Visited a small studio that makes desk gadgets for adults and sells them through gift and electronics dealers. They want a desktop companion robot with a screen for a face: it sits beside a monitor, shows moods, listens, answers aloud, notices a pat on the head and joins the owner's Wi-Fi. They plan 5,000 a year.

What they need:

- Palm-sized: at most 90 mm wide, 90 mm high and 60 mm deep. At most 160 g, so that the boxed parcel stays in the cheap postal band.
- Moods must read from 2 m.
- White, gift quality, no fixings in sight from the front.
- Power from any USB-C lead at 5 V, never above 0.5 A, since many will hang on a laptop. Off the lead it must run four hours at a mean draw of 0.8 W.
- Owners are rough. It must survive a 50 N thumb push on the face, on the power control and on the cable's plug, and a 150 N lean on the top.
- A firm 20 N pat anywhere on the head must not tip it.
- It must switch fully off by hand even when the software hangs, and a pat must never switch it off.
- Dry rooms, but dusty ones. No dust behind the face.
- Dealers do the repairs. They must be able to change the battery with simple hand tools, without breaking a glued case.

Cost: 38 euros at most, built and boxed, for a shop price near 120. Tooling has to come out of that.

The studio is an electronics assembler: two people at benches with hand drivers. They have no welding or optical bonding equipment. Their tool budget allows moving side pieces in one tool only.

They don't mind what is inside, as long as it looks like one quiet object and wakes up when spoken to.

## Design

**What a thumb, a pat and a laptop port demand**

The loads come from hands. The worst are 50 N inward on face, power control and plug, and 150 N down on the top. A 20 N pat is a tipping case: the robot weighs about 1.5 N, so its weight hardly helps and the feet must lie under the hand. Electrically, 0.5 A at 5 V has to feed the radio and the charger together.

Nothing here needs a motor. A small servo draws half a watt or more while it moves, against 0.8 W for the whole robot, so all expression goes on the screen.

**A face of dots on a stock panel**

A real LED matrix would look right, but dots at 1.05 mm over a 49 x 36.7 mm picture mean about 47 x 35, some 1,600 LEDs, far too dear for a 38 euro robot. A coarse matrix at 3 mm gives an eye four dots wide, too few for a pupil. A stock 2.4 inch, 320 x 240 panel draws the same dots in software for 0.2 W.

A 2.8 inch panel, about 69 mm wide, would push the case to some 89 mm each way. On its base the robot would then stand 89 + 3.3 = 92.3 mm high, over the 90 allowed. With the 2.4 inch panel the case is 80 mm wide. Each eye is 13.2 x 20.4 mm; at 2 m its height spans 35 arc minutes.

**A window that must not touch the glass**

Bonding the panel to the window needs equipment the studio lacks, and would pass every thumb push to the glass. So the two are separate. The window is smoked polycarbonate, 2.2 mm thick, which hides the panel's border. Even if it were carried only at its outline, 50 N would bow it by 0.0116 x 50 x 73² / 2,400 = 1.3 mm (2,400 N mm is its plate stiffness). The glass lies 1.75 mm behind it.

Black double-sided film, 0.2 mm thick, holds the window on the front frame and masks all but the picture. The panel floats between two foam bands, 0.5 mm in front and 3 mm behind, both squeezed by 30%. Each covers about 560 mm²; at 25 kPa that clamps the panel's rim with 14 N, and the thick band takes up the tolerances. A black carrier, held by four screws, presses on the foam, shields stray light and bears the main board.

**Parting the box near its face**

A deep front bucket with a back cover would hide the seam, but at 54 mm depth the display's flex would have to be latched by hand some 36 mm down. I put the seam 9 mm behind the front instead. The frame is then a shallow tray that is built up face down, and the rear shell is a cup with its own parts, where six screws still go in deep.

Snaps would save four screws, but dealers will open this case. Four 2 x 8 mm screws go in from the back, through deep wells, into towers on the frame. A lip 2.4 mm high with 0.15 mm of play a side closes the seam. The outline and screw pattern are the same on all four sides, so a lug in the groove and a notch in the lip let the case shut one way only.

**Ears in the roof, voice out of the back**

The touch board is taped under the top and feels a pat through the wall. It also carries two microphones, each under its own straight 1.2 mm port with a dust mesh. Microphones on the main board would need ducts sealed across the joint between frame and shell.

The window fills the front, so the speaker faces backward. It is a bought sealed box of 28 x 28 x 12 mm, pressed on a foam ring behind five slots. They open about 40% of the area in front of its cone.

**One key, out of a pat's way**

A key on top would be hit by every pat, so it sits in a dish on the back. It clicks at 2.6 N for the switch plus about 1.1 N for the return spring, 3.7 N in all. That is more than the robot's weight, so it has to be pressed with the case in the hand.

A full push must not crush the switch. The cap's skirt lands on the port board after 1.2 mm; by then a rubber pad, at about 9 N/mm, has given 0.65 mm, so the switch bears 6 to 7 N of the 50. A long press cuts the 3.3 V supply through an on/off controller, whatever the software does.

Key and USB socket share a 1.6 mm board with a pair of screws astride each. A push on the plug puts about 25 N on each near screw; over 2.5 mm of full thread that is 25 / (π x 2 x 2.5) = 1.6 MPa in the boss.

**Four hours on the floor of the case**

A round 18650 cell weighs about 45 g and would take the robot to 173 g; at 65 mm it is also too long to lie between the screw wells. A 1,000 mAh pouch, 8 mm thick, lies between them but holds only 3.7 Wh. With 10% lost on the way and the cell worn to 80%, that leaves 2.7 Wh, against the 0.8 x 4 = 3.2 Wh needed. So the pouch is one of 1,200 mAh, 42 x 30 x 10 mm and about 24 g: 4.44 x 0.9 x 0.8 = 3.2 Wh. It clears the port board by 1.3 mm, which leaves it room to swell. Two stretch-release strips hold it, and pull out toward the shell's mouth.

While the robot runs, charging is held to 0.11 A; with 0.35 A for the electronics, the port gives 0.46 A. Switched off, the robot charges at 0.3 A.

**Feet under the hand**

A single pad under the shell starts 13.5 mm behind the face. A 20 N pat 5 mm behind the face would then tip the robot with 20 x 8.5 = 170 N mm, against about 20 from its weight. Sideways such a pad reaches only 22 mm from the middle, where the underside curves up. A pat 30 mm out would tip the robot with 20 x 8 = 160 N mm, against 1.5 x 22 = 33.

So the case stands on a base, a white plate of 76 x 51 x 2 mm that shows as a thin plinth. Four feet at its corners reach 37 mm to each side, and from 2.5 to 51.5 mm behind the face. With the weight's help, a pat straight down may land 37 + 1.5 x 37 / 20 = 39.8 mm from the middle, and from 0.7 to 53.3 mm behind the face. That is practically the whole head.

The base's hub is glued into a recess in the shell, and its front runs free under the frame. A pat at the edge bends the plate with 20 x 15 x 6 / (51 x 2²) = 9 MPa.

**What the tools ask of the shape**

Printed cases would need filling and paint to look like a gift, 5,000 times over. Frame, shell, base, carrier and key cap are injection moulded in ABS, and the window in polycarbonate in a polished tool. The shell takes the one allowance for side pieces: one forms the base's level recess, another the microphone ports. The other moulded parts draw straight, so their tools need none. The long towers are cored from the front to walls of about 1.1 mm; window and film hide the holes. Tapes, foams, feet and key pad are die cut.

**Wired open, closed once**

Window, panel, carrier and main board go on the frame; key, port board, speaker, touch board and cell go in the shell. All screws are 2 mm: thirteen 6 mm long inside, four 8 mm long for the case. The cell's lead is 100 mm long and the others 110, so the shell can stand beside the frame while the plugs go in. Then the leads fold flat as the case closes, and the base is glued on with its feet. A dealer leaves the base on, reverses the steps before it, pulls the strips and fits a new cell on fresh ones. The base keeps the open shell 7.5 mm off the frame; the longest reach, to the touch board, is then 103 mm, still within its lead.

**Against the brief**

- Size: met, 80 x 83.3 x 54 mm with base and feet.
- Mass: not shown yet. About 152 g and some 3 g of wire leave 5 g under the 160, and the boards' small parts aren't in the model. Built boards and bought parts have to be weighed before tools are cut.
- Moods at 2 m: to be tested. The smile's line is only 2.2 mm thick.
- White, no fixings in sight from the front: met, the case screws go in from the back. Gift quality has to be judged on moulded samples.
- USB-C, 0.5 A: 0.46 A by estimate, to be tested with the radio at full power. A full charge takes over 4 hours switched off and over 10 while running.
- Four hours: to be tested. A new cell allows 1 - 3.2 / 4.44 = 28% losses. With 10% it lasts four hours until it has worn to 80% of its charge; after that it misses, and a dealer has to change it.
- 50 N on the face: the window clears the glass by calculation; strength to be tested. Uncoated polycarbonate will scratch.
- 50 N on key and plug: to be tested.
- 150 N on top: missed at the base; the roof is to be tested. Spread over a 76 x 43 mm roof, 2 mm thick, it gives 0.57 x 0.046 x 43² / 2² = 12 MPa; an elbow is worse, and still has to be worked out. Half the lean on each pair of feet bends the base with 75 x 9 x 6 / (51 x 2²) = 20 MPa; a lean over one pair doubles that to 40 MPa, about where ABS yields. The plate needs ribs or more thickness between hub and feet, within the mass limit.
- 20 N pat anywhere: open. It is met by calculation for a pat straight down. One that slants outward near an edge can still tip the robot: 5 mm behind the face, (20 x 2.5 + 37) / (20 x 83.3) = 5% is enough, some 3 degrees. Base and feet have to reach further out, and the studio must say how far a pat may slant; slanting pats have to be tested.
- Off by hand, never by a pat: the key lies out of a pat's way; the cut-off is to be tested. The cell still feeds the on/off controller and the idle amplifier, with some 15 µA by estimate.
- Dust: to be tested. The window is taped all round and the panel has its gasket, but key and socket have open gaps.
- Hearing, speech, touch and Wi-Fi: to be tested. The voice leaves from the back.
- Battery change: met, four screws and four plugs.
- Bench work and one tool with side pieces: met.
- 38 euros at 5,000 a year: not costed. Parts, bench time, box and tooling have to be priced before release. Stock panel, speaker and cell, one screw diameter and simple tools serve it.

design.py (build123d, millimetres) builds the pieces and their assembly, and ends with product, the parts list, where each made piece names the folder of its shop programs. Its other words: bodies: what moves as one, the first standing still; joins: how the copies of a body hold; joints: a tree, each at 0 in the pose drawn; stops: copies that meet at the end of a range; followers: pushed along until they touch; springs: their two ends; cables: drawn only; order: each copy with the way it comes from, and how far; show: about six seconds of the product at work; carries: the load of its use; yearly: how many are made in a year; spec: the ratings, loads, sizes and flows of such a product. Part 1 of 2:

FILE: design.py
"""A desk companion whose face is a screen: white moulded case, smoked lens, voice, touch and a cell.

Case frame: x to the right as seen from behind, y up from the middle, z back from the front of the lens.
"""

import math

from build123d import *


# Case
WIDTH, DEPTH, SEAM_Z = 80, 54, 9
BOW_R, BOW_ANGLE = 800, 1.2  # each side bows, and blends into the corner's arc
BLEND_R, BLEND_ANGLE = 45, 12
DRAFT, FRAME_DRAFT, PIN_DRAFT, EDGE_DRAFT = 1, 1.5, 0.5, 3
RIM, RIM_Z, RIM_R = 3.3, 1.2, 2.8
SEAM_CHAMFER, LEAD_IN = 0.12, 0.3
BACK_R = 9
WALL, FRAME_WALL = 2, 2.4
SKIN, LIP_H, LIP_PLAY = 1.1, 2.4, 0.15  # lip and groove
LUG_W, LUG_LEAD = 6, 15  # a lug in the groove and a notch in the lip: the case shuts one way only
BACK_Z = DEPTH - WALL
RIB, ROOT_R = 1.2, 0.5
PLAY = 0.15  # a side, round pins and towers

# Lens and display
LENS_T, LENS_GAP = 2.2, 0.15
LENS_SLOPE, LENS_ROLL_R = 25, 12  # the edge curves down into the rim
TAPE_T = 0.2
LEDGE_Z = LENS_T + TAPE_T
FLOOR_Z = LEDGE_Z + WALL
PANEL_W, PANEL_H, PANEL_T, PANEL_X = 60.5, 43, 2.4, 2.25  # the driver's ledge lies to one side
ACTIVE_W, ACTIVE_H = 49, 36.7
PANEL_PLAY, PANEL_RIB_L = 0.25, 30
SHELF_T, MASK_LAP = 1.2, 0.8  # the frame's shelf bears the panel, and the black tape hides its edge
SHELF_Z = LEDGE_Z + SHELF_T
FOAM_BAND, FOAM_SQUEEZE, GASKET_T, CUSHION_T = 3, 0.3, 0.5, 3  # 560 mm2 at 25 kPa clamp the panel's rim with 14 N
PANEL_Z = SHELF_Z + GASKET_T * (1 - FOAM_SQUEEZE)
PANEL_BACK_Z = PANEL_Z + PANEL_T
FENCE_Z = PANEL_Z + 2  # the frame's ribs end here, and the carrier's fence begins
FLEX_WAYS, FLEX_PITCH, FLEX_T, FLEX_R, FLEX_X = 12, 0.5, 0.3, 2, 32.5
FLEX_W = (FLEX_WAYS + 1) * FLEX_PITCH

# The face: the display's own lit pixels, drawn as a film on its glass
DOT, DOT_GAP, GLOW_T = 1.05, 0.2, 0.04
EYE_W, EYE_H, EYE_R, EYE_X, EYE_Y = 13.2, 20.4, 6, 15.3, 4.4
SMILE_HALF, SMILE_END_Y, SMILE_LOW_Y, SMILE_T = 8.8, -11.3, -15.3, 2.2

# Screws, 2 mm thread-forming
SCREW_D, SHORT_SCREW, LONG_SCREW = 2, 6, 8
PILOT_D, CLEAR_D, BOSS_D, TIP_ROOM = 1.6, 2.3, 4.4, 0.6
CASE_PITCH = 54
TOWER_D, TOWER_CORE_D, TOWER_Z = 5.4, 3.4, 28
WELL_D, WELL_BORE, WELL_FLOOR, WELL_SKIRT = 8, 5.2, 1.6, 1
TOWER_CORE_Z = TOWER_Z + WELL_FLOOR - LONG_SCREW - TIP_ROOM
CASE_SCREWS = [(i * CASE_PITCH / 2, j * CASE_PITCH / 2) for j in (1, -1) for i in (-1, 1)]

# Carrier
CARRIER_W, CARRIER_H, CARRIER_T = 71, 68, 2
CARRIER_Z = PANEL_BACK_Z + CUSHION_T * (1 - FOAM_SQUEEZE)
CARRIER_NOTCH, NOTCH = 23.5, 23  # carrier and main board are notched from here outward, round the towers
CARRIER_SCREW_X, CARRIER_PIN_X, CARRIER_ROW_Y = 9, 18, 28
CARRIER_SCREWS = [(i * CARRIER_SCREW_X, j * CARRIER_ROW_Y) for j in (1, -1) for i in (-1, 1)]
CARRIER_PINS = [(i * CARRIER_PIN_X, -CARRIER_ROW_Y) for i in (-1, 1)]
PIN_D, PIN_CORE_Z = 2.3, CARRIER_Z - RIB
SPOT_D, SPOT_Z = 4.6, CARRIER_Z + 1.7  # the heads are sunk, so that each screw grips by two diameters

# Main board
MAIN_W, MAIN_H, BOARD_T, MAIN_Z = 60, 64, 1.2, 15
MAIN_TOP_Z = MAIN_Z + BOARD_T
BOARD_HOLE_D, BOARD_R = 2.2, 2
MAIN_SCREWS = [(0, 27), (-18, -19), (20, -19)]
BOARD_PINS, BOARD_PIN_D, BOARD_POST_D = [(-18, 27), (26, 14)], 2.1, 3.2
MODULE_L, MODULE_W, MODULE_H = 25.5, 18, 3.1
MODULE_AT = (-MAIN_W / 2 + MODULE_L / 2, 0)
FLEX_SOCKET_AT, FLEX_SOCKET_L, FLEX_SLOT_Z = (25, 0), 5.6, 0.9

# JST plugs and sockets: pitch, length over the end pins, width, height, height when mated
JST_SH, JST_PH = (1, 3, 2.9, 4.25, 6.3), (2, 3.9, 4.5, 6, 8)
PORT_LEAD_AT, CELL_LEAD_AT, SPEAKER_LEAD_AT, TOUCH_LEAD_AT = (0, -23), (11, -23), (6, 20), (-7, 20)
PORT_WAYS, CELL_WAYS, SPEAKER_WAYS, TOUCH_WAYS = 6, 3, 2, 7
WIRE_D, PLUG_GRIP = 0.8, 0.04

# Port board and key
PORT_W, PORT_H, PORT_T, PORT_Y, PORT_SCREW_X = 28, 24, 1.6, -13, 8.5
USB_W, USB_H, USB_L, USB_Y = 8.94, 3.16, 7.5, -21  # USB Type-C receptacle shell
USB_OPENING, USB_SUNK = (9.4, 3.6), 0.1
PORT_Z = DEPTH - USB_SUNK - USB_L
PORT_SOCKET_AT = (0, -14.5)
KEY_Y, KEY_D, KEY_PLAY = -7.5, 7, 0.15
DISH_D, DISH_DEPTH = 11, 0.6  # the cap lies flush with the back, in a dish for the fingertip
KEY_FLANGE_D, KEY_FLANGE_T, KEY_WALL, KEY_STEM_D, COLLAR_D, COLLAR_H = 11.4, 1, 1.2, 2.4, 10, 2
PORT_SCREWS = [(i * PORT_SCREW_X, y) for y in (KEY_Y, USB_Y) for i in (-1, 1)]  # a pair astride the key, a pair astride the socket
SWITCH_W, SWITCH_BODY_H, SWITCH_H, SWITCH_TRAVEL, PLUNGER_D, PLUNGER_H = 5.2, 1.1, 1.5, 0.25, 2, 0.8
KEY_GAP = 0.3  # idle stroke: boss, cap and switch may all be off size, and the switch still stays open
KEY_PAD_D, KEY_PAD_T, PAD_GIVE = 3, 2, 0.3  # rubber, about 9 N/mm: it gives so far before the switch clicks
OVERTRAVEL = 0.35  # from the click until the cap's skirt lands on the board; the switch then bears about 7 N
KEY_TRAVEL = KEY_GAP + PAD_GIVE + SWITCH_TRAVEL + OVERTRAVEL
KEY_PAD_Z, KEY_SKIRT_Z = PORT_Z + SWITCH_H + KEY_GAP, PORT_Z + KEY_TRAVEL
SPRING_WIRE, SPRING_D, SPRING_COILS, SPRING_FREE = 0.3, 4, 4, 7.5  # 0.35 N/mm, 0.8 N as fitted; the key clicks at 3.7 N
SPRING_Z, KEY_ROOF_Z = PORT_Z + SWITCH_BODY_H, DEPTH - KEY_WALL

# Boxed speaker
SPEAKER_W, SPEAKER_H, SPEAKER_Y, SPEAKER_PLAY = 28, 12, 14.5, 0.2
SPEAKER_D, SPEAKER_RIM_H, CONE_D = 26, 3.5, 20
EAR_X, EAR_Y, EAR_W, EAR_T = 18, 5, 6, 1.6  # the ears lie off the middle, so it fits one way only
RING_T, RING_FITTED, RING_WALL_H = 1.5, 1, 2.5
SPEAKER_Z = BACK_Z - RING_FITTED - SPEAKER_RIM_H
SLOT_W, SLOT_PITCH, SLOT_LENGTHS = 2, 4, (9, 17, 19, 17, 9)
SPEAKER_SCREWS = [(i * EAR_X, SPEAKER_Y + EAR_Y) for i in (-1, 1)]
SPEAKER_WIRES_Y, SPEAKER_BACK_Z = 5, SPEAKER_Z + SPEAKER_RIM_H - SPEAKER_H

# Cell, touch board with the microphones, base and feet
CELL_W, CELL_L, CELL_T, CELL_R, CELL_Z, CELL_PLAY, CELL_RIB_H = 42, 30, 10, 2, 33, 0.5, 2.5
CELL_TAPE_W, CELL_TAPE_X, PULL_TAB = 10, 10, 10  # the dry tab rises over the cell's front, and lies so far along its top
CELL_SEAT_Y, TOUCH_SEAT_Y = -37.2, 37.4  # at the seam; both seats close in with the draft
CELL_WIRES_AT = (17, 39)
TOUCH_W, TOUCH_L, TOUCH_T, TOUCH_Z, TOUCH_PLAY = 40, 26, 0.8, 31, 0.25
TOUCH_SOCKET_AT = (TOUCH_LEAD_AT[0], 0)
MIC_X, MIC_Y, MIC_HOLE_D, MIC_HOLE_OFF, MIC_PORT_D = 15, -8, 0.5, 0.71, 1.2  # on the touch board
MICS = [(-MIC_X, MIC_Y), (MIC_X, MIC_Y)]
MESH_D, MESH_WINDOW_D = 3.4, 3.8
HUB_W, HUB_L, HUB_H, HUB_R, HUB_Z, HUB_SEAT_Y, HUB_PLAY = 44, 32, 1.5, 6, 29.5, -38.8, 0.2  # the base's hub is glued into the shell
HUB_HOLE_W, HUB_HOLE_L = 34, 22  # saves mass
BASE_W, BASE_L, BASE_T, BASE_R, BASE_Z = 76, 51, 2, 4, 27  # reaches under the whole case, with a foot at each corner
FOOT_W, FOOT_L, FOOT_T, FOOT_X, FOOT_ZS = 12, 4, 1, 31, (4.5, 49.5)
CENTRE_HEIGHT = HUB_H + BASE_T + FOOT_T - HUB_SEAT_Y
FOOT_SEAT_Y = FOOT_T - CENTRE_HEIGHT

UP = (Align.CENTER, Align.CENTER, Align.MIN)
DOWN = (Align.CENTER, Align.CENTER, Align.MAX)


def tan(degrees):
    return math.tan(math.radians(degrees))


def level(z):
    return Plane.XY.offset(z)


def outline(inset, z):
    """The case's outline at depth z, inset all round: a bowed side, a blend and a corner arc, four times."""
    def ray(angle):
        return Vector(1, 0).rotate(Axis.Z, angle)

    bow = Vector(WIDTH / 2 - BOW_R, 0)
    blend = bow + ray(BOW_ANGLE) * (BOW_R - BLEND_R)
    corner_r = BLEND_R - (blend.Y - blend.X) / (ray(BLEND_ANGLE).X - ray(BLEND_ANGLE).Y)
    corner = blend + ray(BLEND_ANGLE) * (BLEND_R - corner_r)
    arcs = [(bow, BOW_R, -BOW_ANGLE, BOW_ANGLE), (blend, BLEND_R, BOW_ANGLE, BLEND_ANGLE),
            (corner, corner_r, BLEND_ANGLE, 90 - BLEND_ANGLE), (Vector(blend.Y, blend.X), BLEND_R, 90 - BLEND_ANGLE, 90 - BOW_ANGLE)]
    with BuildSketch(level(z)) as sketch:
        with BuildLine():
            for turn in (0, 90, 180, 270):
                for centre, radius, start, end in arcs:
                    CenterArc(centre.rotate(Axis.Z, turn), radius - inset, start + turn, end - start)
        make_face()
    return sketch.sketch


def notched_plate(width, height, notch, z):
    """A plate whose corners make room for the four towers."""
    with BuildSketch(level(z)) as sketch:
        Rectangle(width, 2 * notch)
        Rectangle(2 * notch, height)
        fillet(sketch.vertices(), BOARD_R)
    return sketch.sketch


def peg(places, d, tip_z, root_z, draft=DRAFT, mode=Mode.ADD):
    """Drafted round bosses, or cored holes: d across at tip_z, and wider toward root_z."""
    tip, root = d / 2, d / 2 + abs(root_z - tip_z) * tan(draft)
    with Locations(*[(x, y, min(tip_z, root_z)) for x, y in places]):
        Cone(*((tip, root) if tip_z < root_z else (root, tip)), abs(root_z - tip_z), align=UP, mode=mode)


def round_roots(builder, z):
    """Fillets the feet of what was just stood on the face at z."""
    fillet(builder.edges(Select.LAST).filter_by(Plane.XY).filter_by_position(Axis.Z, z - 0.01, z + 0.01), ROOT_R)


def pilot(places, mouth_z, floor_z):
    """Cored pilot holes for the screws, with their lead-in."""
    peg(places, PILOT_D, floor_z, mouth_z, PIN_DRAFT, Mode.SUBTRACT)
    peg(places, PILOT_D - LEAD_IN, mouth_z + math.copysign(1.5 * LEAD_IN, floor_z - mouth_z), mouth_z, 45, Mode.SUBTRACT)


def seat(y, z):
    """The flat seat inside the shell's floor or top, at depth z; its normal points inward."""
    side = math.copysign(1, y)
    return Plane((0, y - side * (z - SEAM_Z) * tan(DRAFT), z), x_dir=(1, 0, 0), z_dir=(0, -side, -tan(DRAFT)))


def microphone_port(at):
    """A short, straight hole through the top, over a microphone: it rings only far above speech."""
    mouth = seat(TOUCH_SEAT_Y, TOUCH_Z).from_local_coords((*at, 0)) - Vector(0, 1, 0)
    with BuildPart() as port:
        with Locations(Plane(mouth, x_dir=(1, 0, 0), z_dir=(0, 1, 0))):
            Cone(MIC_PORT_D / 2, MIC_PORT_D / 2 + 2 * WALL * tan(DRAFT), 2 * WALL, align=UP)
    return port.part


def make_lens():
    with BuildPart() as lens:
        extrude(outline(RIM + LENS_GAP, LENS_T), amount=RIM_Z - LENS_T, taper=FRAME_DRAFT)
        extrude(outline(RIM + LENS_GAP + (LENS_T - RIM_Z) * tan(FRAME_DRAFT), RIM_Z), amount=-RIM_Z, taper=90 - LENS_SLOPE)
        fillet(lens.edges().group_by(Axis.Z)[0], LENS_ROLL_R)
    return lens.part


def make_lens_tape():
    """Black double-sided film: it bonds the lens, and masks all but the screen."""
    with BuildPart() as tape:
        extrude(outline(RIM + LENS_GAP, 0), amount=TAPE_T)
        with BuildSketch():
            RectangleRounded(ACTIVE_W, ACTIVE_H, 1)
        extrude(amount=TAPE_T, mode=Mode.SUBTRACT)
    return tape.part


def make_front_frame():
    lip_z = SEAM_Z + LIP_H
    pocket_w, pocket_h = PANEL_W + 2 * PANEL_PLAY, PANEL_H + 2 * PANEL_PLAY
    with BuildPart() as frame:
        extrude(outline(0, SEAM_Z), amount=RIM_Z - SEAM_Z, taper=FRAME_DRAFT)
        fillet(frame.edges().group_by(Axis.Z)[0], RIM_R)
        chamfer(frame.edges().group_by(Axis.Z)[-1], SEAM_CHAMFER)
        extrude(outline(SKIN + LIP_PLAY, SEAM_Z), amount=LIP_H, taper=DRAFT)
        chamfer(frame.edges().group_by(Axis.Z)[-1], LEAD_IN)
        # recess for the lens
        extrude(outline(RIM - LEDGE_Z * tan(FRAME_DRAFT), 0), amount=LEDGE_Z, taper=FRAME_DRAFT, mode=Mode.SUBTRACT)
        # the room behind the ledge, less the towers for the case screws and the ribs that tie them to the corners
        with BuildPart(mode=Mode.SUBTRACT) as room:
            extrude(outline(FRAME_WALL, lip_z), amount=FLOOR_Z - lip_z, taper=DRAFT)
            peg(CASE_SCREWS, TOWER_D, TOWER_Z, FLOOR_Z, mode=Mode.SUBTRACT)
            fillet(room.edges().group_by(Axis.Z)[0], ROOT_R)
            with BuildSketch(level(FLOOR_Z)):
                with PolarLocations(CASE_PITCH / math.sqrt(2), 4, 45):
                    Rectangle(9, RIB, align=(Align.MIN, Align.CENTER))
            extrude(amount=SEAM_Z - FLOOR_Z, taper=DRAFT, mode=Mode.SUBTRACT)
        # the display's pocket, with a rib on each side, and the window in its shelf
        with BuildSketch(level(FLOOR_Z)):
            with Locations((PANEL_X, 0)):
                Rectangle(pocket_w + 2 * RIB, PANEL_RIB_L)
                Rectangle(PANEL_RIB_L, pocket_h + 2 * RIB)
        extrude(amount=FENCE_Z - FLOOR_Z, taper=DRAFT)
        with BuildSketch(level(SHELF_Z)):
            with Locations((PANEL_X, 0)):
                RectangleRounded(pocket_w, pocket_h, 0.8)
        extrude(amount=FENCE_Z - SHELF_Z, taper=-DRAFT, mode=Mode.SUBTRACT)
        with BuildSketch(level(FENCE_Z - LEAD_IN - 0.1)):
            with Locations((PANEL_X, 0)):
                RectangleRounded(pocket_w, pocket_h, 0.8)
        extrude(amount=2 * LEAD_IN, taper=-45, mode=Mode.SUBTRACT)
        with BuildSketch(level(LEDGE_Z)):
            RectangleRounded(ACTIVE_W + 2 * MASK_LAP, ACTIVE_H + 2 * MASK_LAP, 1 + MASK_LAP)
        extrude(amount=SHELF_T, taper=-FRAME_DRAFT, mode=Mode.SUBTRACT)
        # notch for the shell's lug
        with BuildSketch(level(SEAM_Z)):
            with Locations((0, SKIN - WIDTH / 2)):
                Rectangle(LUG_W + 2 * PLAY, 2 * WALL)
        extrude(amount=LIP_H, taper=-LUG_LEAD, mode=Mode.SUBTRACT)
        # the towers rise on, and are cored from the front
        peg(CASE_SCREWS, TOWER_D, TOWER_Z, lip_z)
        chamfer(frame.edges().group_by(Axis.Z)[-1], LEAD_IN)
        peg(CASE_SCREWS, TOWER_CORE_D, TOWER_CORE_Z, LEDGE_Z, mode=Mode.SUBTRACT)
        pilot(CASE_SCREWS, TOWER_Z, TOWER_CORE_Z)
        # bosses and pins for the carrier
        peg(CARRIER_SCREWS + CARRIER_PINS, BOSS_D, CARRIER_Z, FLOOR_Z)
        round_roots(frame, FLOOR_Z)
        pilot(CARRIER_SCREWS, CARRIER_Z, SPOT_Z - SHORT_SCREW - TIP_ROOM)
        peg(CARRIER_PINS, PIN_D, CARRIER_Z + CARRIER_T + LEAD_IN, CARRIER_Z)
        peg(CARRIER_PINS, PIN_D - 2 * LEAD_IN, CARRIER_Z + CARRIER_T + 2 * LEAD_IN, CARRIER_Z + CARRIER_T + LEAD_IN, 45)
        peg(CARRIER_PINS, PIN_D - LEAD_IN, PIN_CORE_Z, LEDGE_Z, mode=Mode.SUBTRACT)
    return frame.part


def make_rear_shell():
    """A deep cup that closes on the frame's lip, and holds speaker, port board, cell and touch board."""
    nose_z = TOWER_Z - WELL_SKIRT
    with BuildPart() as shell:
        extrude(outline(0, SEAM_Z), amount=DEPTH - SEAM_Z, taper=DRAFT)
        fillet(shell.edges().group_by(Axis.Z)[-1], BACK_R)
        chamfer(shell.edges().group_by(Axis.Z)[0], SEAM_CHAMFER)
        with BuildPart(mode=Mode.SUBTRACT) as room:
            extrude(outline(WALL, SEAM_Z), amount=BACK_Z - SEAM_Z, taper=DRAFT)
            fillet(room.edges().group_by(Axis.Z)[-1], BACK_R - WALL)
            # screw wells, tied to the corners
            peg(CASE_SCREWS, WELL_D, nose_z, DEPTH, PIN_DRAFT, Mode.SUBTRACT)
            fillet(room.edges(Select.LAST).filter_by(lambda edge: edge.bounding_box().min.Z > DEPTH - BACK_R), ROOT_R)
            with BuildSketch(level(BACK_Z)):
                with PolarLocations(CASE_PITCH / math.sqrt(2) + WELL_BORE / 2, 4, 45):
                    Rectangle(8, RIB + 0.3, align=(Align.MIN, Align.CENTER))
            extrude(amount=TOWER_Z + WELL_FLOOR - BACK_Z, taper=PIN_DRAFT, mode=Mode.SUBTRACT)
            # flat seats for cell and touch board
            for y, width, front in ((CELL_SEAT_Y, HUB_W + 2, HUB_Z - HUB_L / 2 - 1), (TOUCH_SEAT_Y, TOUCH_W + 2, TOUCH_Z - TOUCH_L / 2 - 1)):
                with Locations(seat(y, (front + BACK_Z) / 2)):
                    Box(width, BACK_Z - front, WALL, align=DOWN, mode=Mode.SUBTRACT)
            # ribs beside and behind them
            for y, width, length, z, high, play in ((CELL_SEAT_Y, CELL_W, CELL_L, CELL_Z, CELL_RIB_H, CELL_PLAY),
                                                    (TOUCH_SEAT_Y, TOUCH_W, TOUCH_L, TOUCH_Z, RIB, TOUCH_PLAY)):
                root = RIB + 2 * (BACK_Z - z + length / 3) * tan(PIN_DRAFT)
                for pitch, front in ((width + 2 * play + root, z - length / 3), (width / 2, z + length / 2 + play)):
                    with BuildSketch(level(BACK_Z)):
                        with Locations((0, seat(y, BACK_Z).origin.Y)):
                            with GridLocations(pitch, 1, 2, 1):
                                Rectangle(RIB + 2 * (BACK_Z - front) * tan(PIN_DRAFT), 2 * high + 1)
                    extrude(amount=front - BACK_Z, taper=PIN_DRAFT, mode=Mode.SUBTRACT)
        # groove for the frame's lip
        extrude(outline(SKIN, SEAM_Z), amount=LIP_H + 2 * LIP_PLAY, taper=DRAFT, mode=Mode.SUBTRACT)
        # lug across the groove, in front of the cell's seat
        with BuildSketch(level(SEAM_Z + LEAD_IN)):
            with Locations((0, CELL_SEAT_Y - 0.1)):
                Rectangle(LUG_W, WALL, align=(Align.CENTER, Align.MAX))
        extrude(amount=LIP_H + 1, taper=-DRAFT)
        # each well: bore, screw hole, and a socket that the tower enters
        peg(CASE_SCREWS, WELL_BORE, TOWER_Z + WELL_FLOOR, DEPTH, PIN_DRAFT, Mode.SUBTRACT)
        peg(CASE_SCREWS, CLEAR_D, TOWER_Z + WELL_FLOOR, TOWER_Z, mode=Mode.SUBTRACT)
        peg(CASE_SCREWS, TOWER_D + 2 * PLAY, TOWER_Z, nose_z, 2 * EDGE_DRAFT, Mode.SUBTRACT)
        # speaker: locating ring, bosses and slots
        ring_z = BACK_Z - RING_WALL_H
        peg([(0, SPEAKER_Y)], SPEAKER_D + 2 * (SPEAKER_PLAY + RIB), ring_z, BACK_Z)
        round_roots(shell, BACK_Z)
        peg([(0, SPEAKER_Y)], SPEAKER_D + 2 * SPEAKER_PLAY, BACK_Z, ring_z, EDGE_DRAFT, Mode.SUBTRACT)
        peg(SPEAKER_SCREWS, BOSS_D, SPEAKER_Z, BACK_Z)
        round_roots(shell, BACK_Z)
        pilot(SPEAKER_SCREWS, SPEAKER_Z, SPEAKER_Z - EAR_T + SHORT_SCREW + TIP_ROOM)
        with BuildSketch(level(DEPTH)):
            for k, length in enumerate(SLOT_LENGTHS):
                with Locations((0, SPEAKER_Y + (k - len(SLOT_LENGTHS) // 2) * SLOT_PITCH)):
                    SlotOverall(length, SLOT_W)
        extrude(amount=-WALL, taper=EDGE_DRAFT, mode=Mode.SUBTRACT)
        # port board: four bosses, the key's collar and dish, and the opening for USB Type-C
        peg(PORT_SCREWS, BOSS_D, PORT_Z, BACK_Z)
        round_roots(shell, BACK_Z)
        pilot(PORT_SCREWS, PORT_Z, BACK_Z + TIP_ROOM)
        peg([(0, KEY_Y)], COLLAR_D, BACK_Z - COLLAR_H, BACK_Z)
        round_roots(shell, BACK_Z)
        peg([(0, KEY_Y)], KEY_D + 2 * KEY_PLAY, DEPTH, BACK_Z - COLLAR_H, mode=Mode.SUBTRACT)
        with Locations((0, KEY_Y, DEPTH)):
            Cone(KEY_D / 2 + 2 * LEAD_IN, DISH_D / 2, DISH_DEPTH, align=DOWN, mode=Mode.SUBTRACT)
        with BuildSketch(level(BACK_Z)):
            with Locations((0, USB_Y)):
                SlotOverall(*(size + 2 * WALL * tan(EDGE_DRAFT) for size in USB_OPENING))
        extrude(amount=WALL, taper=EDGE_DRAFT, mode=Mode.SUBTRACT)
        # ports for the microphones
        add([microphone_port(at) for at in MICS], mode=Mode.SUBTRACT)
        # level recess for the base's hub
        with BuildSketch(Plane.XZ.offset(-HUB_SEAT_Y)):
            with Locations((0, HUB_Z)):
                RectangleRounded(HUB_W + 2 * HUB_PLAY, HUB_L + 2 * HUB_PLAY, HUB_R + HUB_PLAY)
        extrude(amount=HUB_H, taper=-EDGE_DRAFT, mode=Mode.SUBTRACT)
    return shell.part


def make_carrier():
    """Presses the display's rim onto the frame's shelf, shields its light, and carries the main board."""
    back_z = CARRIER_Z + CARRIER_T
    fence_w, fence_h = PANEL_W + 2 * (PANEL_PLAY + PLAY), PANEL_H + 2 * (PANEL_PLAY + PLAY)
    with BuildPart() as carrier:
        extrude(notched_plate(CARRIER_W, CARRIER_H, CARRIER_NOTCH, back_z), amount=-CARRIER_T, taper=FRAME_DRAFT)
        # fence round the display
        with BuildSketch(level(CARRIER_Z)):
            with Locations((PANEL_X, 0)):
                RectangleRounded(fence_w + 2 * RIB, fence_h + 2 * RIB, 1.6)
        extrude(amount=FENCE_Z + 0.2 - CARRIER_Z, taper=DRAFT)
        with BuildSketch(level(FLOOR_Z)):
            with Locations((PANEL_X, 0)):
                RectangleRounded(fence_w + 0.1, fence_h + 0.1, 0.8)
        extrude(amount=CARRIER_Z - FLOOR_Z, taper=DRAFT, mode=Mode.SUBTRACT)
        round_roots(carrier, CARRIER_Z)
        # way for the flex
        with BuildSketch(level(FLOOR_Z)):
            with Locations((FLEX_X + 2, 0)):
                RectangleRounded(8, FLEX_W + 3, 1)
        extrude(amount=back_z - FLOOR_Z, taper=DRAFT, mode=Mode.SUBTRACT)
        # standoffs for the board
        peg(MAIN_SCREWS, BOSS_D, MAIN_Z, back_z)
        round_roots(carrier, back_z)
        pilot(MAIN_SCREWS, MAIN_Z, CARRIER_Z)
        # two pins that locate it
        peg(BOARD_PINS, BOARD_POST_D, MAIN_Z, back_z)
        round_roots(carrier, back_z)
        peg(BOARD_PINS, BOARD_PIN_D - 2 * PLAY, MAIN_TOP_Z + 2 * LEAD_IN, MAIN_Z)
        chamfer(carrier.edges().group_by(Axis.Z)[-1], LEAD_IN)
        # holes for screws and pins
        peg(CARRIER_SCREWS, CLEAR_D, SPOT_Z, CARRIER_Z, EDGE_DRAFT, Mode.SUBTRACT)
        peg(CARRIER_SCREWS, SPOT_D, SPOT_Z, back_z, EDGE_DRAFT, Mode.SUBTRACT)
        peg(CARRIER_PINS, PIN_D + 2 * PLAY, back_z, CARRIER_Z, EDGE_DRAFT, Mode.SUBTRACT)
    return carrier.part


def make_display():
    with BuildPart() as display:
        with BuildSketch():
            with Locations((PANEL_X, 0)):
                RectangleRounded(PANEL_W, PANEL_H, 0.6)
        extrude(amount=PANEL_T)
    return display.part


def dotted(figure, columns, rows, centre_y):
    """A lit figure as dots: a dark speck lies wherever four of them meet."""
    with BuildSketch() as dots:
        add(figure)
        with Locations((0, centre_y)):
            with GridLocations(DOT, DOT, columns, rows):
                Rectangle(DOT_GAP, DOT_GAP, rotation=45, mode=Mode.SUBTRACT)
    return dots.faces().sort_by(SortBy.AREA)[-1]


def make_eye():
    """The lit pixels of one eye, as seen from the front: a pupil of 8 x 12 dots, with a glint of 3 x 4."""
    pupil = [(-2, 7), (-2, 6), (-3, 6), (-3, 5), (-4, 5), (-4, -3), (-3, -3), (-3, -4), (-2, -4), (-2, -5), (2, -5),
             (2, -4), (3, -4), (3, -3), (4, -3), (4, 1), (1, 1), (1, 5), (4, 5), (4, 6), (3, 6), (3, 7)]
    with BuildPart() as eye:
        with BuildSketch(mode=Mode.PRIVATE) as figure:
            RectangleRounded(EYE_W, EYE_H, EYE_R)
            Polygon(*[(x * DOT, y * DOT) for x, y in pupil], align=None, mode=Mode.SUBTRACT)
        extrude(dotted(figure.sketch, 11, 19, 0), amount=GLOW_T, dir=(0, 0, 1))
    return eye.part


def make_smile():
    """The lit pixels of the smile."""
    with BuildPart() as smile:
        with BuildSketch(mode=Mode.PRIVATE) as figure:
            with BuildLine(mode=Mode.PRIVATE):
                arc = ThreePointArc((-SMILE_HALF, SMILE_END_Y), (0, SMILE_LOW_Y), (SMILE_HALF, SMILE_END_Y))
            SlotArc(arc, SMILE_T)
        extrude(dotted(figure.sketch, 18, 6, SMILE_LOW_Y + 2 * DOT), amount=GLOW_T, dir=(0, 0, 1))
    return smile.part


def rim_foam(thickness):
    """A band of soft polyurethane foam round the picture; it spares the driver's ledge and the flex. Drawn at its free thickness."""
    width, height = ACTIVE_W + 0.6, ACTIVE_H + 0.3
    with BuildPart() as foam:
        with BuildSketch():
            RectangleRounded(width + 2 * FOAM_BAND, height + 2 * FOAM_BAND, 1)
            RectangleRounded(width, height, 1, mode=Mode.SUBTRACT)
        extrude(amount=thickness)
    return foam.part


def make_display_gasket():
    """Between the frame's shelf and the panel. The panel floats between the two foams, so the thick cushion takes up the tolerances."""
    return rim_foam(GASKET_T)


def make_display_cushion():
    """Between panel and carrier, right behind the gasket, so that nothing presses on the picture or bends the glass."""
    return rim_foam(CUSHION_T)


def make_main_board():
    with BuildPart() as board:
        extrude(notched_plate(MAIN_W, MAIN_H, NOTCH, 0), amount=BOARD_T)
        with Locations(*MAIN_SCREWS):
            Hole(BOARD_HOLE_D / 2)
        with Locations(*BOARD_PINS):
            Hole(BOARD_PIN_D / 2)
    return board.part


def make_port_board():
    """Its USB socket and switch face the rear wall, the lead's socket faces the front, and its origin lies on the case's axis."""
    with BuildPart() as board:
        with BuildSketch():
            with Locations((0, PORT_Y)):
                RectangleRounded(PORT_W, PORT_H, BOARD_R)
            with Locations(*PORT_SCREWS):
                Circle(BOARD_HOLE_D / 2, mode=Mode.SUBTRACT)
        extrude(amount=PORT_T)
    return board.part


def make_touch_board():
    """Its underside is the electrode, which feels a pat through the top of the shell; two microphones listen through it."""
    with BuildPart() as board:
        with BuildSketch():
            RectangleRounded(TOUCH_W, TOUCH_L, BOARD_R)
            with Locations(*MICS):
                Circle(MIC_HOLE_D / 2, mode=Mode.SUBTRACT)
        extrude(amount=TOUCH_T)
    return board.part


def make_touch_tape():
    """Double-sided film: it holds the touch board, and seals each microphone to its port."""
    with BuildPart() as tape:
        with BuildSketch():
            RectangleRounded(TOUCH_W, TOUCH_L, BOARD_R)
            with Locations(*MICS):
                Circle(MESH_WINDOW_D / 2, mode=Mode.SUBTRACT)
        extrude(amount=TAPE_T)
    return tape.part


def make_microphone_mesh():
    """Open weave that keeps dust out of a port, drawn as a plain disc"""
    with BuildPart() as mesh:
        Cylinder(MESH_D / 2, TAPE_T, align=UP)
    return mesh.part


def make_cell_tape():
    """Stretch-release strip under the cell, with its dry tab folded over it. Drawn straight out of the shell's mouth with about 10 N, it thins and lets go."""
    bond = CELL_L - 2 * CELL_R
    with BuildPart() as tape:
        with BuildSketch(Plane.YZ):
            with Locations((0, CELL_T / 2 + TAPE_T)):
                RectangleRounded(CELL_L + 2 * TAPE_T, CELL_T + 2 * TAPE_T, CELL_R + TAPE_T)
                RectangleRounded(CELL_L, CELL_T, CELL_R, mode=Mode.SUBTRACT)
            with Locations((-bond / 2, 0), (CELL_L / 2 - PULL_TAB, CELL_T + TAPE_T)):
                Rectangle(CELL_L, 2 * CELL_T, align=(Align.MAX, Align.CENTER), mode=Mode.SUBTRACT)
        extrude(amount=CELL_TAPE_W / 2, both=True)
    return tape.part


def make_radio_module():
    """ESP32-S3-WROOM-1: laminate with the antenna at -x, and a shield can."""
    with BuildPart() as module:
        Box(MODULE_L, MODULE_W, 0.8, align=UP)
        with Locations((2.9, 0)):
            Box(17.6, 15.8, MODULE_H, align=UP)
        chamfer(module.edges().group_by(Axis.Z)[-1], 0.3)
    return module.part


def make_microphone():
    """Bottom-port MEMS package, about its port."""
    with BuildPart() as microphone:
        with Locations((0, MIC_HOLE_OFF)):
            Box(2.65, 3.5, 1, align=UP)
        Cylinder(MIC_HOLE_D / 2, 0.6, align=UP, mode=Mode.SUBTRACT)
    return microphone.part


def make_flex_socket():
    """Hirose FH12, 12 ways at 0.5 mm, with its mouth toward +x."""
    with BuildPart() as socket:
        Box(FLEX_SOCKET_L, 9.1, 2, align=UP)
        chamfer(socket.edges().group_by(Axis.Z)[-1].sort_by(Axis.X)[-1], 0.4)
        with Locations((FLEX_SOCKET_L / 2, 0, FLEX_SLOT_Z)):
            Box(2 * (FLEX_SOCKET_L / 2 + 0.9), FLEX_W, FLEX_T, mode=Mode.SUBTRACT)
    return socket.part


def plug_section(ways, family, tight=0):
    """The part of a JST plug that enters its socket, with the key that lets it in one way only."""
    pitch, ends, width, _, _ = family
    length = (ways - 1) * pitch + ends - 1 + tight
    with BuildSketch(level(1)) as section:
        Rectangle(length, width - 1.2 + tight)
        with Locations((0, width / 2 - 0.6)):
            Rectangle(length - 1.4, 0.6)
    return section.sketch


def jst_socket(ways, family):
    pitch, ends, width, height, _ = family
    with BuildPart() as socket:
        Box((ways - 1) * pitch + ends, width, height, align=UP)
        extrude(plug_section(ways, family), amount=height, mode=Mode.SUBTRACT)
    return socket.part


def jst_plug(ways, family):
    pitch, ends, width, height, mated = family
    with BuildPart() as plug:
        extrude(plug_section(ways, family, PLUG_GRIP), amount=height - 1)
        chamfer(plug.edges().group_by(Axis.Z)[0], 0.2)
        with Locations((0, 0, height)):
            Box((ways - 1) * pitch + ends, width - 0.2, mated - height, align=UP)
    return plug.part


def make_port_lead_socket():
    return jst_socket(PORT_WAYS, JST_SH)


def make_port_lead_plug():
    return jst_plug(PORT_WAYS, JST_SH)


def make_cell_socket():
    return jst_socket(CELL_WAYS, JST_PH)


def make_cell_plug():
    return jst_plug(CELL_WAYS, JST_PH)


def make_speaker_socket():
    return jst_socket(SPEAKER_WAYS, JST_SH)


def make_speaker_plug():
    return jst_plug(SPEAKER_WAYS, JST_SH)


def make_touch_lead_socket():
    return jst_socket(TOUCH_WAYS, JST_SH)


def make_touch_lead_plug():
    return jst_plug(TOUCH_WAYS, JST_SH)


def make_usb_socket():
    """Upright USB Type-C receptacle: mouth 8.34 x 2.56, 6.2 deep, tongue 6.69 x 0.7."""
    with BuildPart() as socket:
        with BuildSketch():
            SlotOverall(USB_W, USB_H)
        extrude(amount=USB_L)
        with BuildSketch(level(USB_L)):
            SlotOverall(8.34, 2.56)
        extrude(amount=-6.2, mode=Mode.SUBTRACT)
        Box(6.69, 0.7, USB_L - 1.6, align=UP)
    return socket.part


def make_switch():
    with BuildPart() as switch:
        Box(SWITCH_W, SWITCH_W, SWITCH_BODY_H, align=UP)
        chamfer(switch.edges().filter_by(Axis.Z), 0.9)
        with Locations((0, 0, SWITCH_H - PLUNGER_H - SWITCH_TRAVEL)):
            Cylinder(PLUNGER_D / 2 + 0.05, SWITCH_H, align=UP, mode=Mode.SUBTRACT)
    return switch.part


def make_switch_plunger():
    with BuildPart() as plunger:
        Cylinder(PLUNGER_D / 2, PLUNGER_H, align=DOWN)
    return plunger.part


def make_key_cap():
    """A spring holds its flange against the shell's collar; at the other end of its stroke the skirt lands on the board, round the switch."""
    flange_z = BACK_Z - COLLAR_H
    with BuildPart() as cap:
        peg([(0, 0)], KEY_D, DEPTH, flange_z)
        fillet(cap.edges().group_by(Axis.Z)[-1], 0.5)
        peg([(0, 0)], KEY_FLANGE_D, flange_z, KEY_SKIRT_Z)
        peg([(0, 0)], KEY_FLANGE_D - 2 * KEY_FLANGE_T, flange_z - KEY_FLANGE_T, KEY_SKIRT_Z, mode=Mode.SUBTRACT)
        peg([(0, 0)], KEY_D - 2 * KEY_WALL, KEY_ROOF_Z, flange_z - KEY_FLANGE_T, mode=Mode.SUBTRACT)
        peg([(0, 0)], KEY_STEM_D, KEY_PAD_Z + KEY_PAD_T, KEY_ROOF_Z)
        fillet(cap.faces().filter_by(Plane.XY).sort_by(Axis.Z)[-2].edges(), ROOT_R - 0.2)
    return cap.part


def make_key_pad():
    """Rubber of 60 Shore A on the end of the stem: it takes up the overtravel."""
    with BuildPart() as pad:
        Cylinder(KEY_PAD_D / 2, KEY_PAD_T, align=UP)
    return pad.part


def make_key_spring():
    """Coil spring round the stem, between the switch's cover and the cap's roof; drawn as a tube of its fitted length."""
    with BuildPart() as spring:
        with BuildSketch():
            Circle(SPRING_D / 2)
            Circle(SPRING_D / 2 - SPRING_WIRE, mode=Mode.SUBTRACT)
        extrude(amount=KEY_ROOF_Z - SPRING_Z)
    return spring.part


def make_speaker():
    """A driver in its sealed box, sold with lead and plug. Its ears bear at z = 0, and its cone faces +z."""
    rim, cone = SPEAKER_D / 2, CONE_D / 2
    with BuildPart() as speaker:
        with BuildSketch():
            RectangleRounded(SPEAKER_W, SPEAKER_W, 4)
        extrude(amount=SPEAKER_RIM_H - SPEAKER_H)
        fillet(speaker.edges().group_by(Axis.Z)[0], 1)
        with BuildSketch():
            with Locations((0, EAR_Y)):
                SlotCenterToCenter(2 * EAR_X, EAR_W)
                with GridLocations(2 * EAR_X, 1, 2, 1):
                    Circle(CLEAR_D / 2, mode=Mode.SUBTRACT)
        extrude(amount=-EAR_T)
        with BuildSketch(Plane.XZ):
            with BuildLine():
                Polyline((4, 1.8), (cone, SPEAKER_RIM_H - 0.7), (cone, SPEAKER_RIM_H), (rim, SPEAKER_RIM_H), (rim, 0), (0, 0), (0, 2.8))
                TangentArc((0, 2.8), (4, 1.8), tangent=(1, 0))
            make_face()
        revolve(axis=Axis.Z)
    return speaker.part


def make_speaker_gasket():
    """Drawn at its free thickness."""
    with BuildPart() as gasket:
        with BuildSketch():
            Circle(SPEAKER_D / 2 + 0.05)
            Circle(CONE_D / 2, mode=Mode.SUBTRACT)
        extrude(amount=RING_T)
    return gasket.part


def make_cell():
    """Pouch 103040, 42 long with its protection board, which is folded in at +x."""
    with BuildPart() as cell:
        Box(CELL_W, CELL_L, CELL_T, align=UP)
        fillet(cell.edges().filter_by(Axis.X), CELL_R)
        chamfer(cell.faces().filter_by(Axis.X).edges(), 0.6)
    return cell.part


def make_base():
    """A thin plinth: its hub fills the shell's recess, and its plate runs free under the frame."""
    with BuildPart() as base:
        with BuildSketch(level(HUB_H)):
            with Locations((0, BASE_Z - HUB_Z)):
                RectangleRounded(BASE_W, BASE_L, BASE_R)
        extrude(amount=BASE_T, taper=DRAFT)
        fillet(base.edges().group_by(Axis.Z)[0], ROOT_R)
        with BuildSketch():
            RectangleRounded(HUB_W, HUB_L, HUB_R)
        extrude(amount=HUB_H, taper=-DRAFT)
        with BuildSketch():
            RectangleRounded(HUB_HOLE_W, HUB_HOLE_L, BASE_R)
        extrude(amount=HUB_H + BASE_T, taper=DRAFT, mode=Mode.SUBTRACT)
    return base.part


def make_foot():
    with BuildPart() as foot:
        with BuildSketch():
            RectangleRounded(FOOT_W, FOOT_L, 1)
        extrude(amount=FOOT_T)
    return foot.part


def tapping_screw(length):
    """Pan head with a cross recess; the shank points to -z."""
    with BuildPart() as screw:
        with BuildSketch(Plane.XZ):
            Polygon((0, -length), (0.2, -length), (SCREW_D / 2, 1.6 - length), (SCREW_D / 2, 0), (1.9, 0), (1.9, 0.96), (1.3, 1.66), (0, 1.66), align=None)
        revolve(axis=Axis.Z)
        for turn in (0, 90):
            with BuildSketch(level(1.66)):
                Rectangle(2, 0.5, rotation=turn)
            extrude(amount=-0.9, taper=8, mode=Mode.SUBTRACT)
    return screw.part


def make_inner_screw():
    return tapping_screw(SHORT_SCREW)


def make_case_screw():
    return tapping_screw(LONG_SCREW)


# Places
CASE = Plane((0, 0, CENTRE_HEIGHT), x_dir=(-1, 0, 0), z_dir=(0, 1, 0)).location
TO_FRONT = Rot(0, 180, 0)
CELL_SEAT = seat(CELL_SEAT_Y, CELL_Z).location
TOUCH_SEAT = seat(TOUCH_SEAT_Y, TOUCH_Z).location
TOUCH_SOCKET = TOUCH_SEAT * Pos(*TOUCH_SOCKET_AT, TAPE_T + TOUCH_T)
PORT_SOCKET = Pos(*PORT_SOCKET_AT, PORT_Z - PORT_T) * Rot(180, 0, 0)


def on_main(place):
    return CASE * Pos(*place, MAIN_TOP_Z)


def on_touch(place, z):
    return CASE * TOUCH_SEAT * Pos(*place, z)


def world(x, y, z):
    return [round(v, 3) for v in (CASE * Pos(x, y, z)).position]


WAYS = {"right": (-1, 0, 0), "left": (1, 0, 0), "up": (0, 0, 1), "down": (0, 0, -1), "back": (0, 1, 0), "front": (0, -1, 0)}


def lead(colours, *route):
    """A ribbon of wires, bonded side by side along x, through points (x, y, z, way, pitch)."""
    return [{"d": WIRE_D, "finish": f"{colour} plastic",
             "through": [["body", world(x + (k - (len(colours) - 1) / 2) * pitch, y, z), WAYS[way]] for x, y, z, way, pitch in route]}
            for k, colour in enumerate(colours)]


def display_flex():
    """The display's flat cable, off its back, past carrier and board, into the socket; drawn way by way"""
    start_z, end_z = PANEL_BACK_Z + FLEX_T / 2, MAIN_TOP_Z + FLEX_SLOT_Z
    route = [(FLEX_X - 2 * FLEX_R, start_z, "right"), (FLEX_X - FLEX_R, start_z, "right"), (FLEX_X, start_z + FLEX_R, "back"),
             (FLEX_X, end_z - FLEX_R, "back"), (FLEX_X - FLEX_R, end_z, "left"), (FLEX_SOCKET_AT[0] + FLEX_SOCKET_L / 2, end_z, "left")]
    return [{"d": FLEX_T, "finish": "#c8781e plastic", "through": [["body", world(x, (k - (FLEX_WAYS - 1) / 2) * FLEX_PITCH, z), WAYS[way]] for x, z, way in route]}
            for k in range(FLEX_WAYS)]


SH_TOP, PH_TOP = MAIN_TOP_Z + JST_SH[4], MAIN_TOP_Z + JST_PH[4]
# Each lead is a creased ribbon in a lane of its own, 6 mm or more from the towers. The cell's is 100 mm long and the others 110,
# so that the shell can stand on its floor beside the frame while the plugs are pushed in from above
FOLD_R, FOLD_TOP_Y, FOLD_LOW_Y, SPEAKER_FOLD_Y, CELL_FOLD_Y = 2.6, 22, -25, -20, 20
LAYER_Z = [SH_TOP + (2 * k + 1) * FOLD_R for k in range(3)]
CELL_TOP_Y = seat(CELL_SEAT_Y, CELL_WIRES_AT[1]).origin.Y + TAPE_T + CELL_T
TOUCH_PLUG_TOP = (TOUCH_SOCKET * Pos(0, 0, JST_SH[4])).position


def fold(x, end_y, way, z0, z1):
    """A ribbon that runs up or down at depth z0 turns round at end_y, and comes back at depth z1."""
    sign, back = (1, "down") if way == "up" else (-1, "up")
    radius = (z1 - z0) / 2
    return [(x, end_y - sign * radius, z0, way, 1), (x, end_y, z0 + radius, "back", 1), (x, end_y - sign * radius, z1, back, 1)]


def zigzag(start, end, end_z, way, first_y, second_y):
    """From a plug on the main board, through two folds, to a place in the shell."""
    x, step = start[0], FOLD_R if way == "up" else -FOLD_R
    return [(*start, SH_TOP, "back", 1), (x, start[1] + step, LAYER_Z[0], way, 1), *fold(x, first_y, way, *LAYER_Z[:2]),
            *fold(x, second_y, "down" if way == "up" else "up", *LAYER_Z[1:]), (x, end[1] - step, LAYER_Z[2], way, 1), (*end, end_z, "back", 1)]


def copies(name, count):
    return [f"{name}-{k + 1}" for k in range(count)]

if __name__ == "__main__":
    eye, microphone, mesh = make_eye(), make_microphone(), make_microphone_mesh()
    cell_tape, foot = make_cell_tape(), make_foot()
    inner_screw, case_screw = make_inner_screw(), make_case_screw()
    port_socket, port_plug = make_port_lead_socket(), make_port_lead_plug()
    touch_socket, touch_plug = make_touch_lead_socket(), make_touch_lead_plug()
    assembly = Compound(children=[
        CASE * make_front_frame(),  # Front frame-1
        CASE * make_rear_shell(),  # Rear shell-1
        CASE * make_lens(),  # Lens-1
        CASE * Pos(0, 0, LENS_T) * make_lens_tape(),  # Lens tape-1
        CASE * Pos(0, 0, SHELF_Z) * make_display_gasket(),  # Display gasket-1
        CASE * Pos(0, 0, PANEL_Z) * make_display(),  # Display-1
        *[CASE * Pos(x, EYE_Y, PANEL_Z) * TO_FRONT * eye for x in (-EYE_X, EYE_X)],  # Lit eye pixels
        CASE * Pos(0, 0, PANEL_Z) * TO_FRONT * make_smile(),  # Lit smile pixels-1
        CASE * Pos(0, 0, PANEL_BACK_Z) * make_display_cushion(),  # Display cushion-1
        CASE * make_carrier(),  # Carrier-1
        CASE * Pos(0, 0, MAIN_Z) * make_main_board(),  # Main board-1
        on_main(MODULE_AT) * make_radio_module(),  # Radio module-1
        on_main(FLEX_SOCKET_AT) * make_flex_socket(),  # Flex socket-1
        *[place * port_socket for place in (on_main(PORT_LEAD_AT), CASE * PORT_SOCKET)],  # Port lead socket
        *[place * port_plug for place in (on_main(PORT_LEAD_AT), CASE * PORT_SOCKET)],  # Port lead plug
        on_main(CELL_LEAD_AT) * make_cell_socket(),  # Cell socket-1
        on_main(CELL_LEAD_AT) * make_cell_plug(),  # Cell plug-1
        on_main(SPEAKER_LEAD_AT) * make_speaker_socket(),  # Speaker socket-1
        on_main(SPEAKER_LEAD_AT) * make_speaker_plug(),  # Speaker plug-1
        *[place * touch_socket for place in (on_main(TOUCH_LEAD_AT), CASE * TOUCH_SOCKET)],  # Touch lead socket
        *[place * touch_plug for place in (on_main(TOUCH_LEAD_AT), CASE * TOUCH_SOCKET)],  # Touch lead plug
        CASE * Pos(0, 0, PORT_Z - PORT_T) * make_port_board(),  # Port board-1
        CASE * Pos(0, USB_Y, PORT_Z) * make_usb_socket(),  # USB socket-1
        CASE * Pos(0, KEY_Y, PORT_Z) * make_switch(),  # Switch-1
        CASE * Pos(0, KEY_Y, PORT_Z + SWITCH_H) * make_switch_plunger(),  # Switch plunger-1
        CASE * Pos(0, KEY_Y) * make_key_cap(),  # Key cap-1
        CASE * Pos(0, KEY_Y, KEY_PAD_Z) * make_key_pad(),  # Key pad-1
        CASE * Pos(0, KEY_Y, SPRING_Z) * make_key_spring(),  # Key spring-1
        CASE * Pos(0, SPEAKER_Y, BACK_Z - RING_T) * make_speaker_gasket(),  # Speaker gasket-1
        CASE * Pos(0, SPEAKER_Y, SPEAKER_Z) * make_speaker(),  # Speaker-1
        *[CASE * CELL_SEAT * Pos(x, 0) * cell_tape for x in (-CELL_TAPE_X, CELL_TAPE_X)],  # Cell tape
        CASE * CELL_SEAT * Pos(0, 0, TAPE_T) * make_cell(),  # Cell-1
        CASE * TOUCH_SEAT * make_touch_tape(),  # Touch tape-1
        *[on_touch(at, 0) * mesh for at in MICS],  # Microphone mesh
        CASE * TOUCH_SEAT * Pos(0, 0, TAPE_T) * make_touch_board(),  # Touch board-1
        *[on_touch(at, TAPE_T + TOUCH_T) * microphone for at in MICS],  # Microphone
        CASE * Pos(0, HUB_SEAT_Y, HUB_Z) * Rot(90, 0, 0) * make_base(),  # Base-1
        *[CASE * Pos(x, FOOT_SEAT_Y, z) * Rot(90, 0, 0) * foot for z in FOOT_ZS for x in (-FOOT_X, FOOT_X)],  # Foot
        *[CASE * Pos(*at, SPOT_Z) * inner_screw for at in CARRIER_SCREWS],  # Inner screw
        *[on_main(at) * inner_screw for at in MAIN_SCREWS],  # Inner screw
        *[CASE * Pos(*at, PORT_Z - PORT_T) * TO_FRONT * inner_screw for at in PORT_SCREWS],  # Inner screw
        *[CASE * Pos(*at, SPEAKER_Z - EAR_T) * TO_FRONT * inner_screw for at in SPEAKER_SCREWS],  # Inner screw
        *[CASE * Pos(*at, TOWER_Z + WELL_FLOOR) * case_screw for at in CASE_SCREWS],  # Case screw
    ])

DISPLAY = "2.4 inch IPS display 320 x 240, SPI, 3.3 V 0.2 W"
SWITCH = "tactile switch TL3342, 2.6 N, 12 V 50 mA"
WHITE, BLACK = "#f3f2f4 plastic", "#020203 plastic"
BACK, FRONT = WAYS["back"], WAYS["front"]
INNER_SCREWS = copies("Inner screw", 13)
CELL_TAPES, FEET = copies("Cell tape", 2), copies("Foot", 4)
ON_MAIN_BOARD = ["Radio module-1", "Flex socket-1", "Port lead socket-1", "Cell socket-1", "Speaker socket-1", "Touch lead socket-1"]
ON_TOUCH_BOARD = ["Microphone-1", "Microphone-2", "Touch lead socket-2"]
ON_MAIN_PLUGS = ["Port lead plug-1", "Cell plug-1", "Speaker plug-1", "Touch lead plug-1"]

product = {
    "name": "Desk companion",
    "yearly": 5000,
    "pieces": {
        "Front frame": {"folder": "front_frame", "material": "ABS", "finish": WHITE},
        "Rear shell": {"folder": "rear_shell", "material": "ABS", "finish": WHITE},
        "Lens": {"folder": "lens", "material": "PC", "finish": "#8c9196 clear"},
        "Lens tape": {"folder": "lens_tape", "material": "PET", "finish": BLACK},  # lens and touch tape have acrylic adhesive on both sides
        "Display gasket": {"folder": "display_gasket", "material": "foam", "finish": "black foam"},
        "Display cushion": {"folder": "display_cushion", "material": "foam", "finish": "dark grey foam"},
        "Carrier": {"folder": "carrier", "material": "ABS", "finish": "black plastic"},
        "Main board": {"folder": "main_board", "material": "FR4", "finish": "green"},
        "Port board": {"folder": "port_board", "material": "FR4", "finish": "green"},
        "Touch board": {"folder": "touch_board", "material": "FR4", "finish": "green"},
        "Key cap": {"folder": "key_cap", "material": "ABS", "finish": WHITE},
        "Key pad": {"folder": "key_pad", "material": "rubber EPDM", "finish": "black rubber"},
        "Key spring": {"folder": "key_spring", "material": "stainless steel 304", "finish": "stainless steel"},
        "Speaker gasket": {"folder": "speaker_gasket", "material": "foam", "finish": "black foam"},
        "Touch tape": {"folder": "touch_tape", "material": "PET", "finish": BLACK},
        "Base": {"folder": "base", "material": "ABS", "finish": WHITE},
        "Foot": {"folder": "foot", "material": "rubber EPDM", "finish": "#d8d8da rubber"},
        "Display": {"bought": DISPLAY, "material": "glass", "finish": BLACK, "grams": 10},
        "Lit eye pixels": {"bought": DISPLAY, "finish": "#f0fbff plastic", "grams": 0.01},
        "Lit smile pixels": {"bought": DISPLAY, "finish": "#f0fbff plastic", "grams": 0.01},
        "Radio module": {"bought": "ESP32-S3-WROOM-1-N16R8 module, 3.3 V", "finish": "nickel", "grams": 3},
        "Microphone": {"bought": "MEMS microphone ICS-43434, I2S, 3.3 V", "finish": "brass", "grams": 0.03},
        "Microphone mesh": {"bought": "acoustic mesh disc 3.4 mm, self-adhesive rim", "material": "fabric", "finish": "black fabric", "grams": 0.01},
        "Flex socket": {"bought": "Hirose FH12-12S-0.5SH flex socket", "finish": "#d9ccb0 plastic", "grams": 0.2},
        "Port lead socket": {"bought": "JST SH socket BM06B-SRSS-TB, 1 A", "finish": "#e8dfc8 plastic", "grams": 0.15},
        "Port lead plug": {"bought": "JST SH plug SHR-06V-S, 1 A", "finish": "white plastic", "grams": 0.1},
        "Cell socket": {"bought": "JST PH socket B3B-PH-K, 2 A", "finish": "#e8dfc8 plastic", "grams": 0.2},
        "Cell plug": {"bought": "JST PH plug PHR-3, 2 A", "finish": "white plastic", "grams": 0.15},
        "Speaker socket": {"bought": "JST SH socket BM02B-SRSS-TB, 1 A", "finish": "#e8dfc8 plastic", "grams": 0.07},
        "Speaker plug": {"bought": "JST SH plug SHR-02V-S, 1 A", "finish": "white plastic", "grams": 0.05},
        "Touch lead socket": {"bought": "JST SH socket BM07B-SRSS-TB, 1 A", "finish": "#e8dfc8 plastic", "grams": 0.17},
        "Touch lead plug": {"bought": "JST SH plug SHR-07V-S, 1 A", "finish": "white plastic", "grams": 0.11},
        "USB socket": {"bought": "USB Type-C socket GT-USB-7051A, upright, 5 V 3 A", "finish": "nickel", "grams": 0.7},
        "Switch": {"bought": SWITCH, "finish": "nickel", "grams": 0.1},
        "Switch plunger": {"bought": SWITCH, "finish": "brass", "grams": 0.02},
        "Speaker": {"bought": "boxed speaker 28 x 28 x 12, 8 ohm 1.5 W, with two ears and a 110 mm lead", "finish": "black plastic", "grams": 10},
        "Cell tape": {"bought": "stretch-release adhesive strip 10 x 26 x 0.2 with a 20 mm pull tab", "material": "rubber", "finish": "white rubber", "grams": 0.1},
        "Cell": {"bought": "lithium polymer cell 103040, 3.7 V 1200 mAh, with protection board and thermistor", "finish": "aluminium", "grams": 24},
        "Inner screw": {"bought": f"TAPPING {SCREW_D}x{SHORT_SCREW}"},
        "Case screw": {"bought": f"TAPPING {SCREW_D}x{LONG_SCREW}"},
    },
    "bodies": {"body": ["Front frame-1"], "key": ["Key cap-1", "Key pad-1"], "plunger": ["Switch plunger-1"]},
    "joins": [
        ["Lens tape-1", "Front frame-1", "glue"], ["Lens-1", "Lens tape-1", "glue"], ["Display gasket-1", "Front frame-1", "glue"],
        ["Display cushion-1", "Display-1", "glue"], ["Key pad-1", "Key cap-1", "glue"],
        *[[part, "Main board-1", "solder"] for part in ON_MAIN_BOARD],
        *[[part, "Port board-1", "solder"] for part in ("USB socket-1", "Switch-1", "Port lead socket-2")],
        *[[part, "Touch board-1", "solder"] for part in ON_TOUCH_BOARD],
        # each plug is held by the friction of its contacts and by small bumps
        *[[plug, plug.replace("plug", "socket"), "press"] for plug in (*ON_MAIN_PLUGS, "Port lead plug-2", "Touch lead plug-2")],
        ["Speaker gasket-1", "Rear shell-1", "glue"], ["Base-1", "Rear shell-1", "glue"],
        *[[foot, "Base-1", "glue"] for foot in FEET],
        *[[tape, part, "glue"] for tape in CELL_TAPES for part in ("Rear shell-1", "Cell-1")],
        ["Touch tape-1", "Rear shell-1", "glue"], ["Touch board-1", "Touch tape-1", "glue"],
        *[[mesh, "Touch board-1", "glue"] for mesh in copies("Microphone mesh", 2)],
    ],
    "joints": [{"name": "key", "type": "slide", "on": "body", "moves": "key", "at": world(0, KEY_Y, DEPTH), "axis": FRONT, "range": [0, KEY_TRAVEL]},
               {"name": "switch", "type": "slide", "on": "body", "moves": "plunger", "at": world(0, KEY_Y, SPRING_Z), "axis": FRONT, "range": [0, SWITCH_TRAVEL]}],
    # the switch's own dome brings its plunger back
    "followers": [{"joint": "switch", "between": ["Switch plunger-1", "Key pad-1"], "toward": -1}],
    "stops": [{"joint": "key", "at": 0, "between": ["Key cap-1", "Rear shell-1"]},
              {"joint": "key", "at": KEY_TRAVEL, "between": ["Key cap-1", "Port board-1"]},
              {"joint": "switch", "at": SWITCH_TRAVEL, "between": ["Switch plunger-1", "Switch-1"]}],
    "springs": [{"copy": "Key spring-1", "from": ["body", world(0, KEY_Y, SPRING_Z)], "to": ["key", world(0, KEY_Y, KEY_ROOF_Z)]}],
    # Rails: VBUS 5 V 0.5 A from USB-C, through a resettable 1 A fuse and the port lead, feeds the charger (0.11 A, or 0.3 A while the robot is off) and VSYS (0.35 A).
    # VBAT 3.7 V 0.9 A from the protected cell, through the cell lead (plus, minus, thermistor) and a 1.5 A fuse, feeds the amplifier (speaker lead, 0.4 A), and VSYS when USB is out.
    # VSYS feeds the on/off controller, the backlight's three 20 mA sinks (flex) and the step-down converter.
    # 3.3 V 0.4 A feeds the radio module (0.36 A), the tap sensor, the display (flex), and the touch chip and both microphones (touch lead).
    # The key reaches the on/off controller through the port lead: a press turns 3.3 V on, and a long one cuts it, whatever the firmware does.
    # There is no motor, so no stop circuit.
    "cables": [
        *display_flex(),
        *lead(("red", "green", "white", "black", "yellow", "black"),
              *zigzag(PORT_LEAD_AT, PORT_SOCKET_AT, PORT_Z - PORT_T - JST_SH[4], "up", FOLD_TOP_Y, FOLD_LOW_Y)),
        *lead(("red", "black", "yellow"),
              (*CELL_LEAD_AT, PH_TOP, "back", 2), (CELL_LEAD_AT[0], CELL_LEAD_AT[1] + FOLD_R, PH_TOP + FOLD_R, "up", 1.8),
              *fold(CELL_WIRES_AT[0], CELL_FOLD_Y, "up", PH_TOP + FOLD_R, CELL_WIRES_AT[1]), (CELL_WIRES_AT[0], CELL_TOP_Y, CELL_WIRES_AT[1], "down", 1)),
        *lead(("black", "red"), *zigzag(SPEAKER_LEAD_AT, (SPEAKER_LEAD_AT[0], SPEAKER_WIRES_Y), SPEAKER_BACK_Z, "down", SPEAKER_FOLD_Y, FOLD_TOP_Y)),
        *lead(("white", "green", "yellow", "black", "red", "blue", "black"),
              (*TOUCH_LEAD_AT, SH_TOP, "back", 1), (TOUCH_LEAD_AT[0], TOUCH_LEAD_AT[1] - FOLD_R, LAYER_Z[0], "down", 1),
              *fold(TOUCH_LEAD_AT[0], FOLD_LOW_Y - 0.5, "down", LAYER_Z[0], LAYER_Z[2]), (TOUCH_LEAD_AT[0], SPEAKER_Y, LAYER_Z[2], "up", 1), (*TOUCH_PLUG_TOP, "up", 1)),
    ],
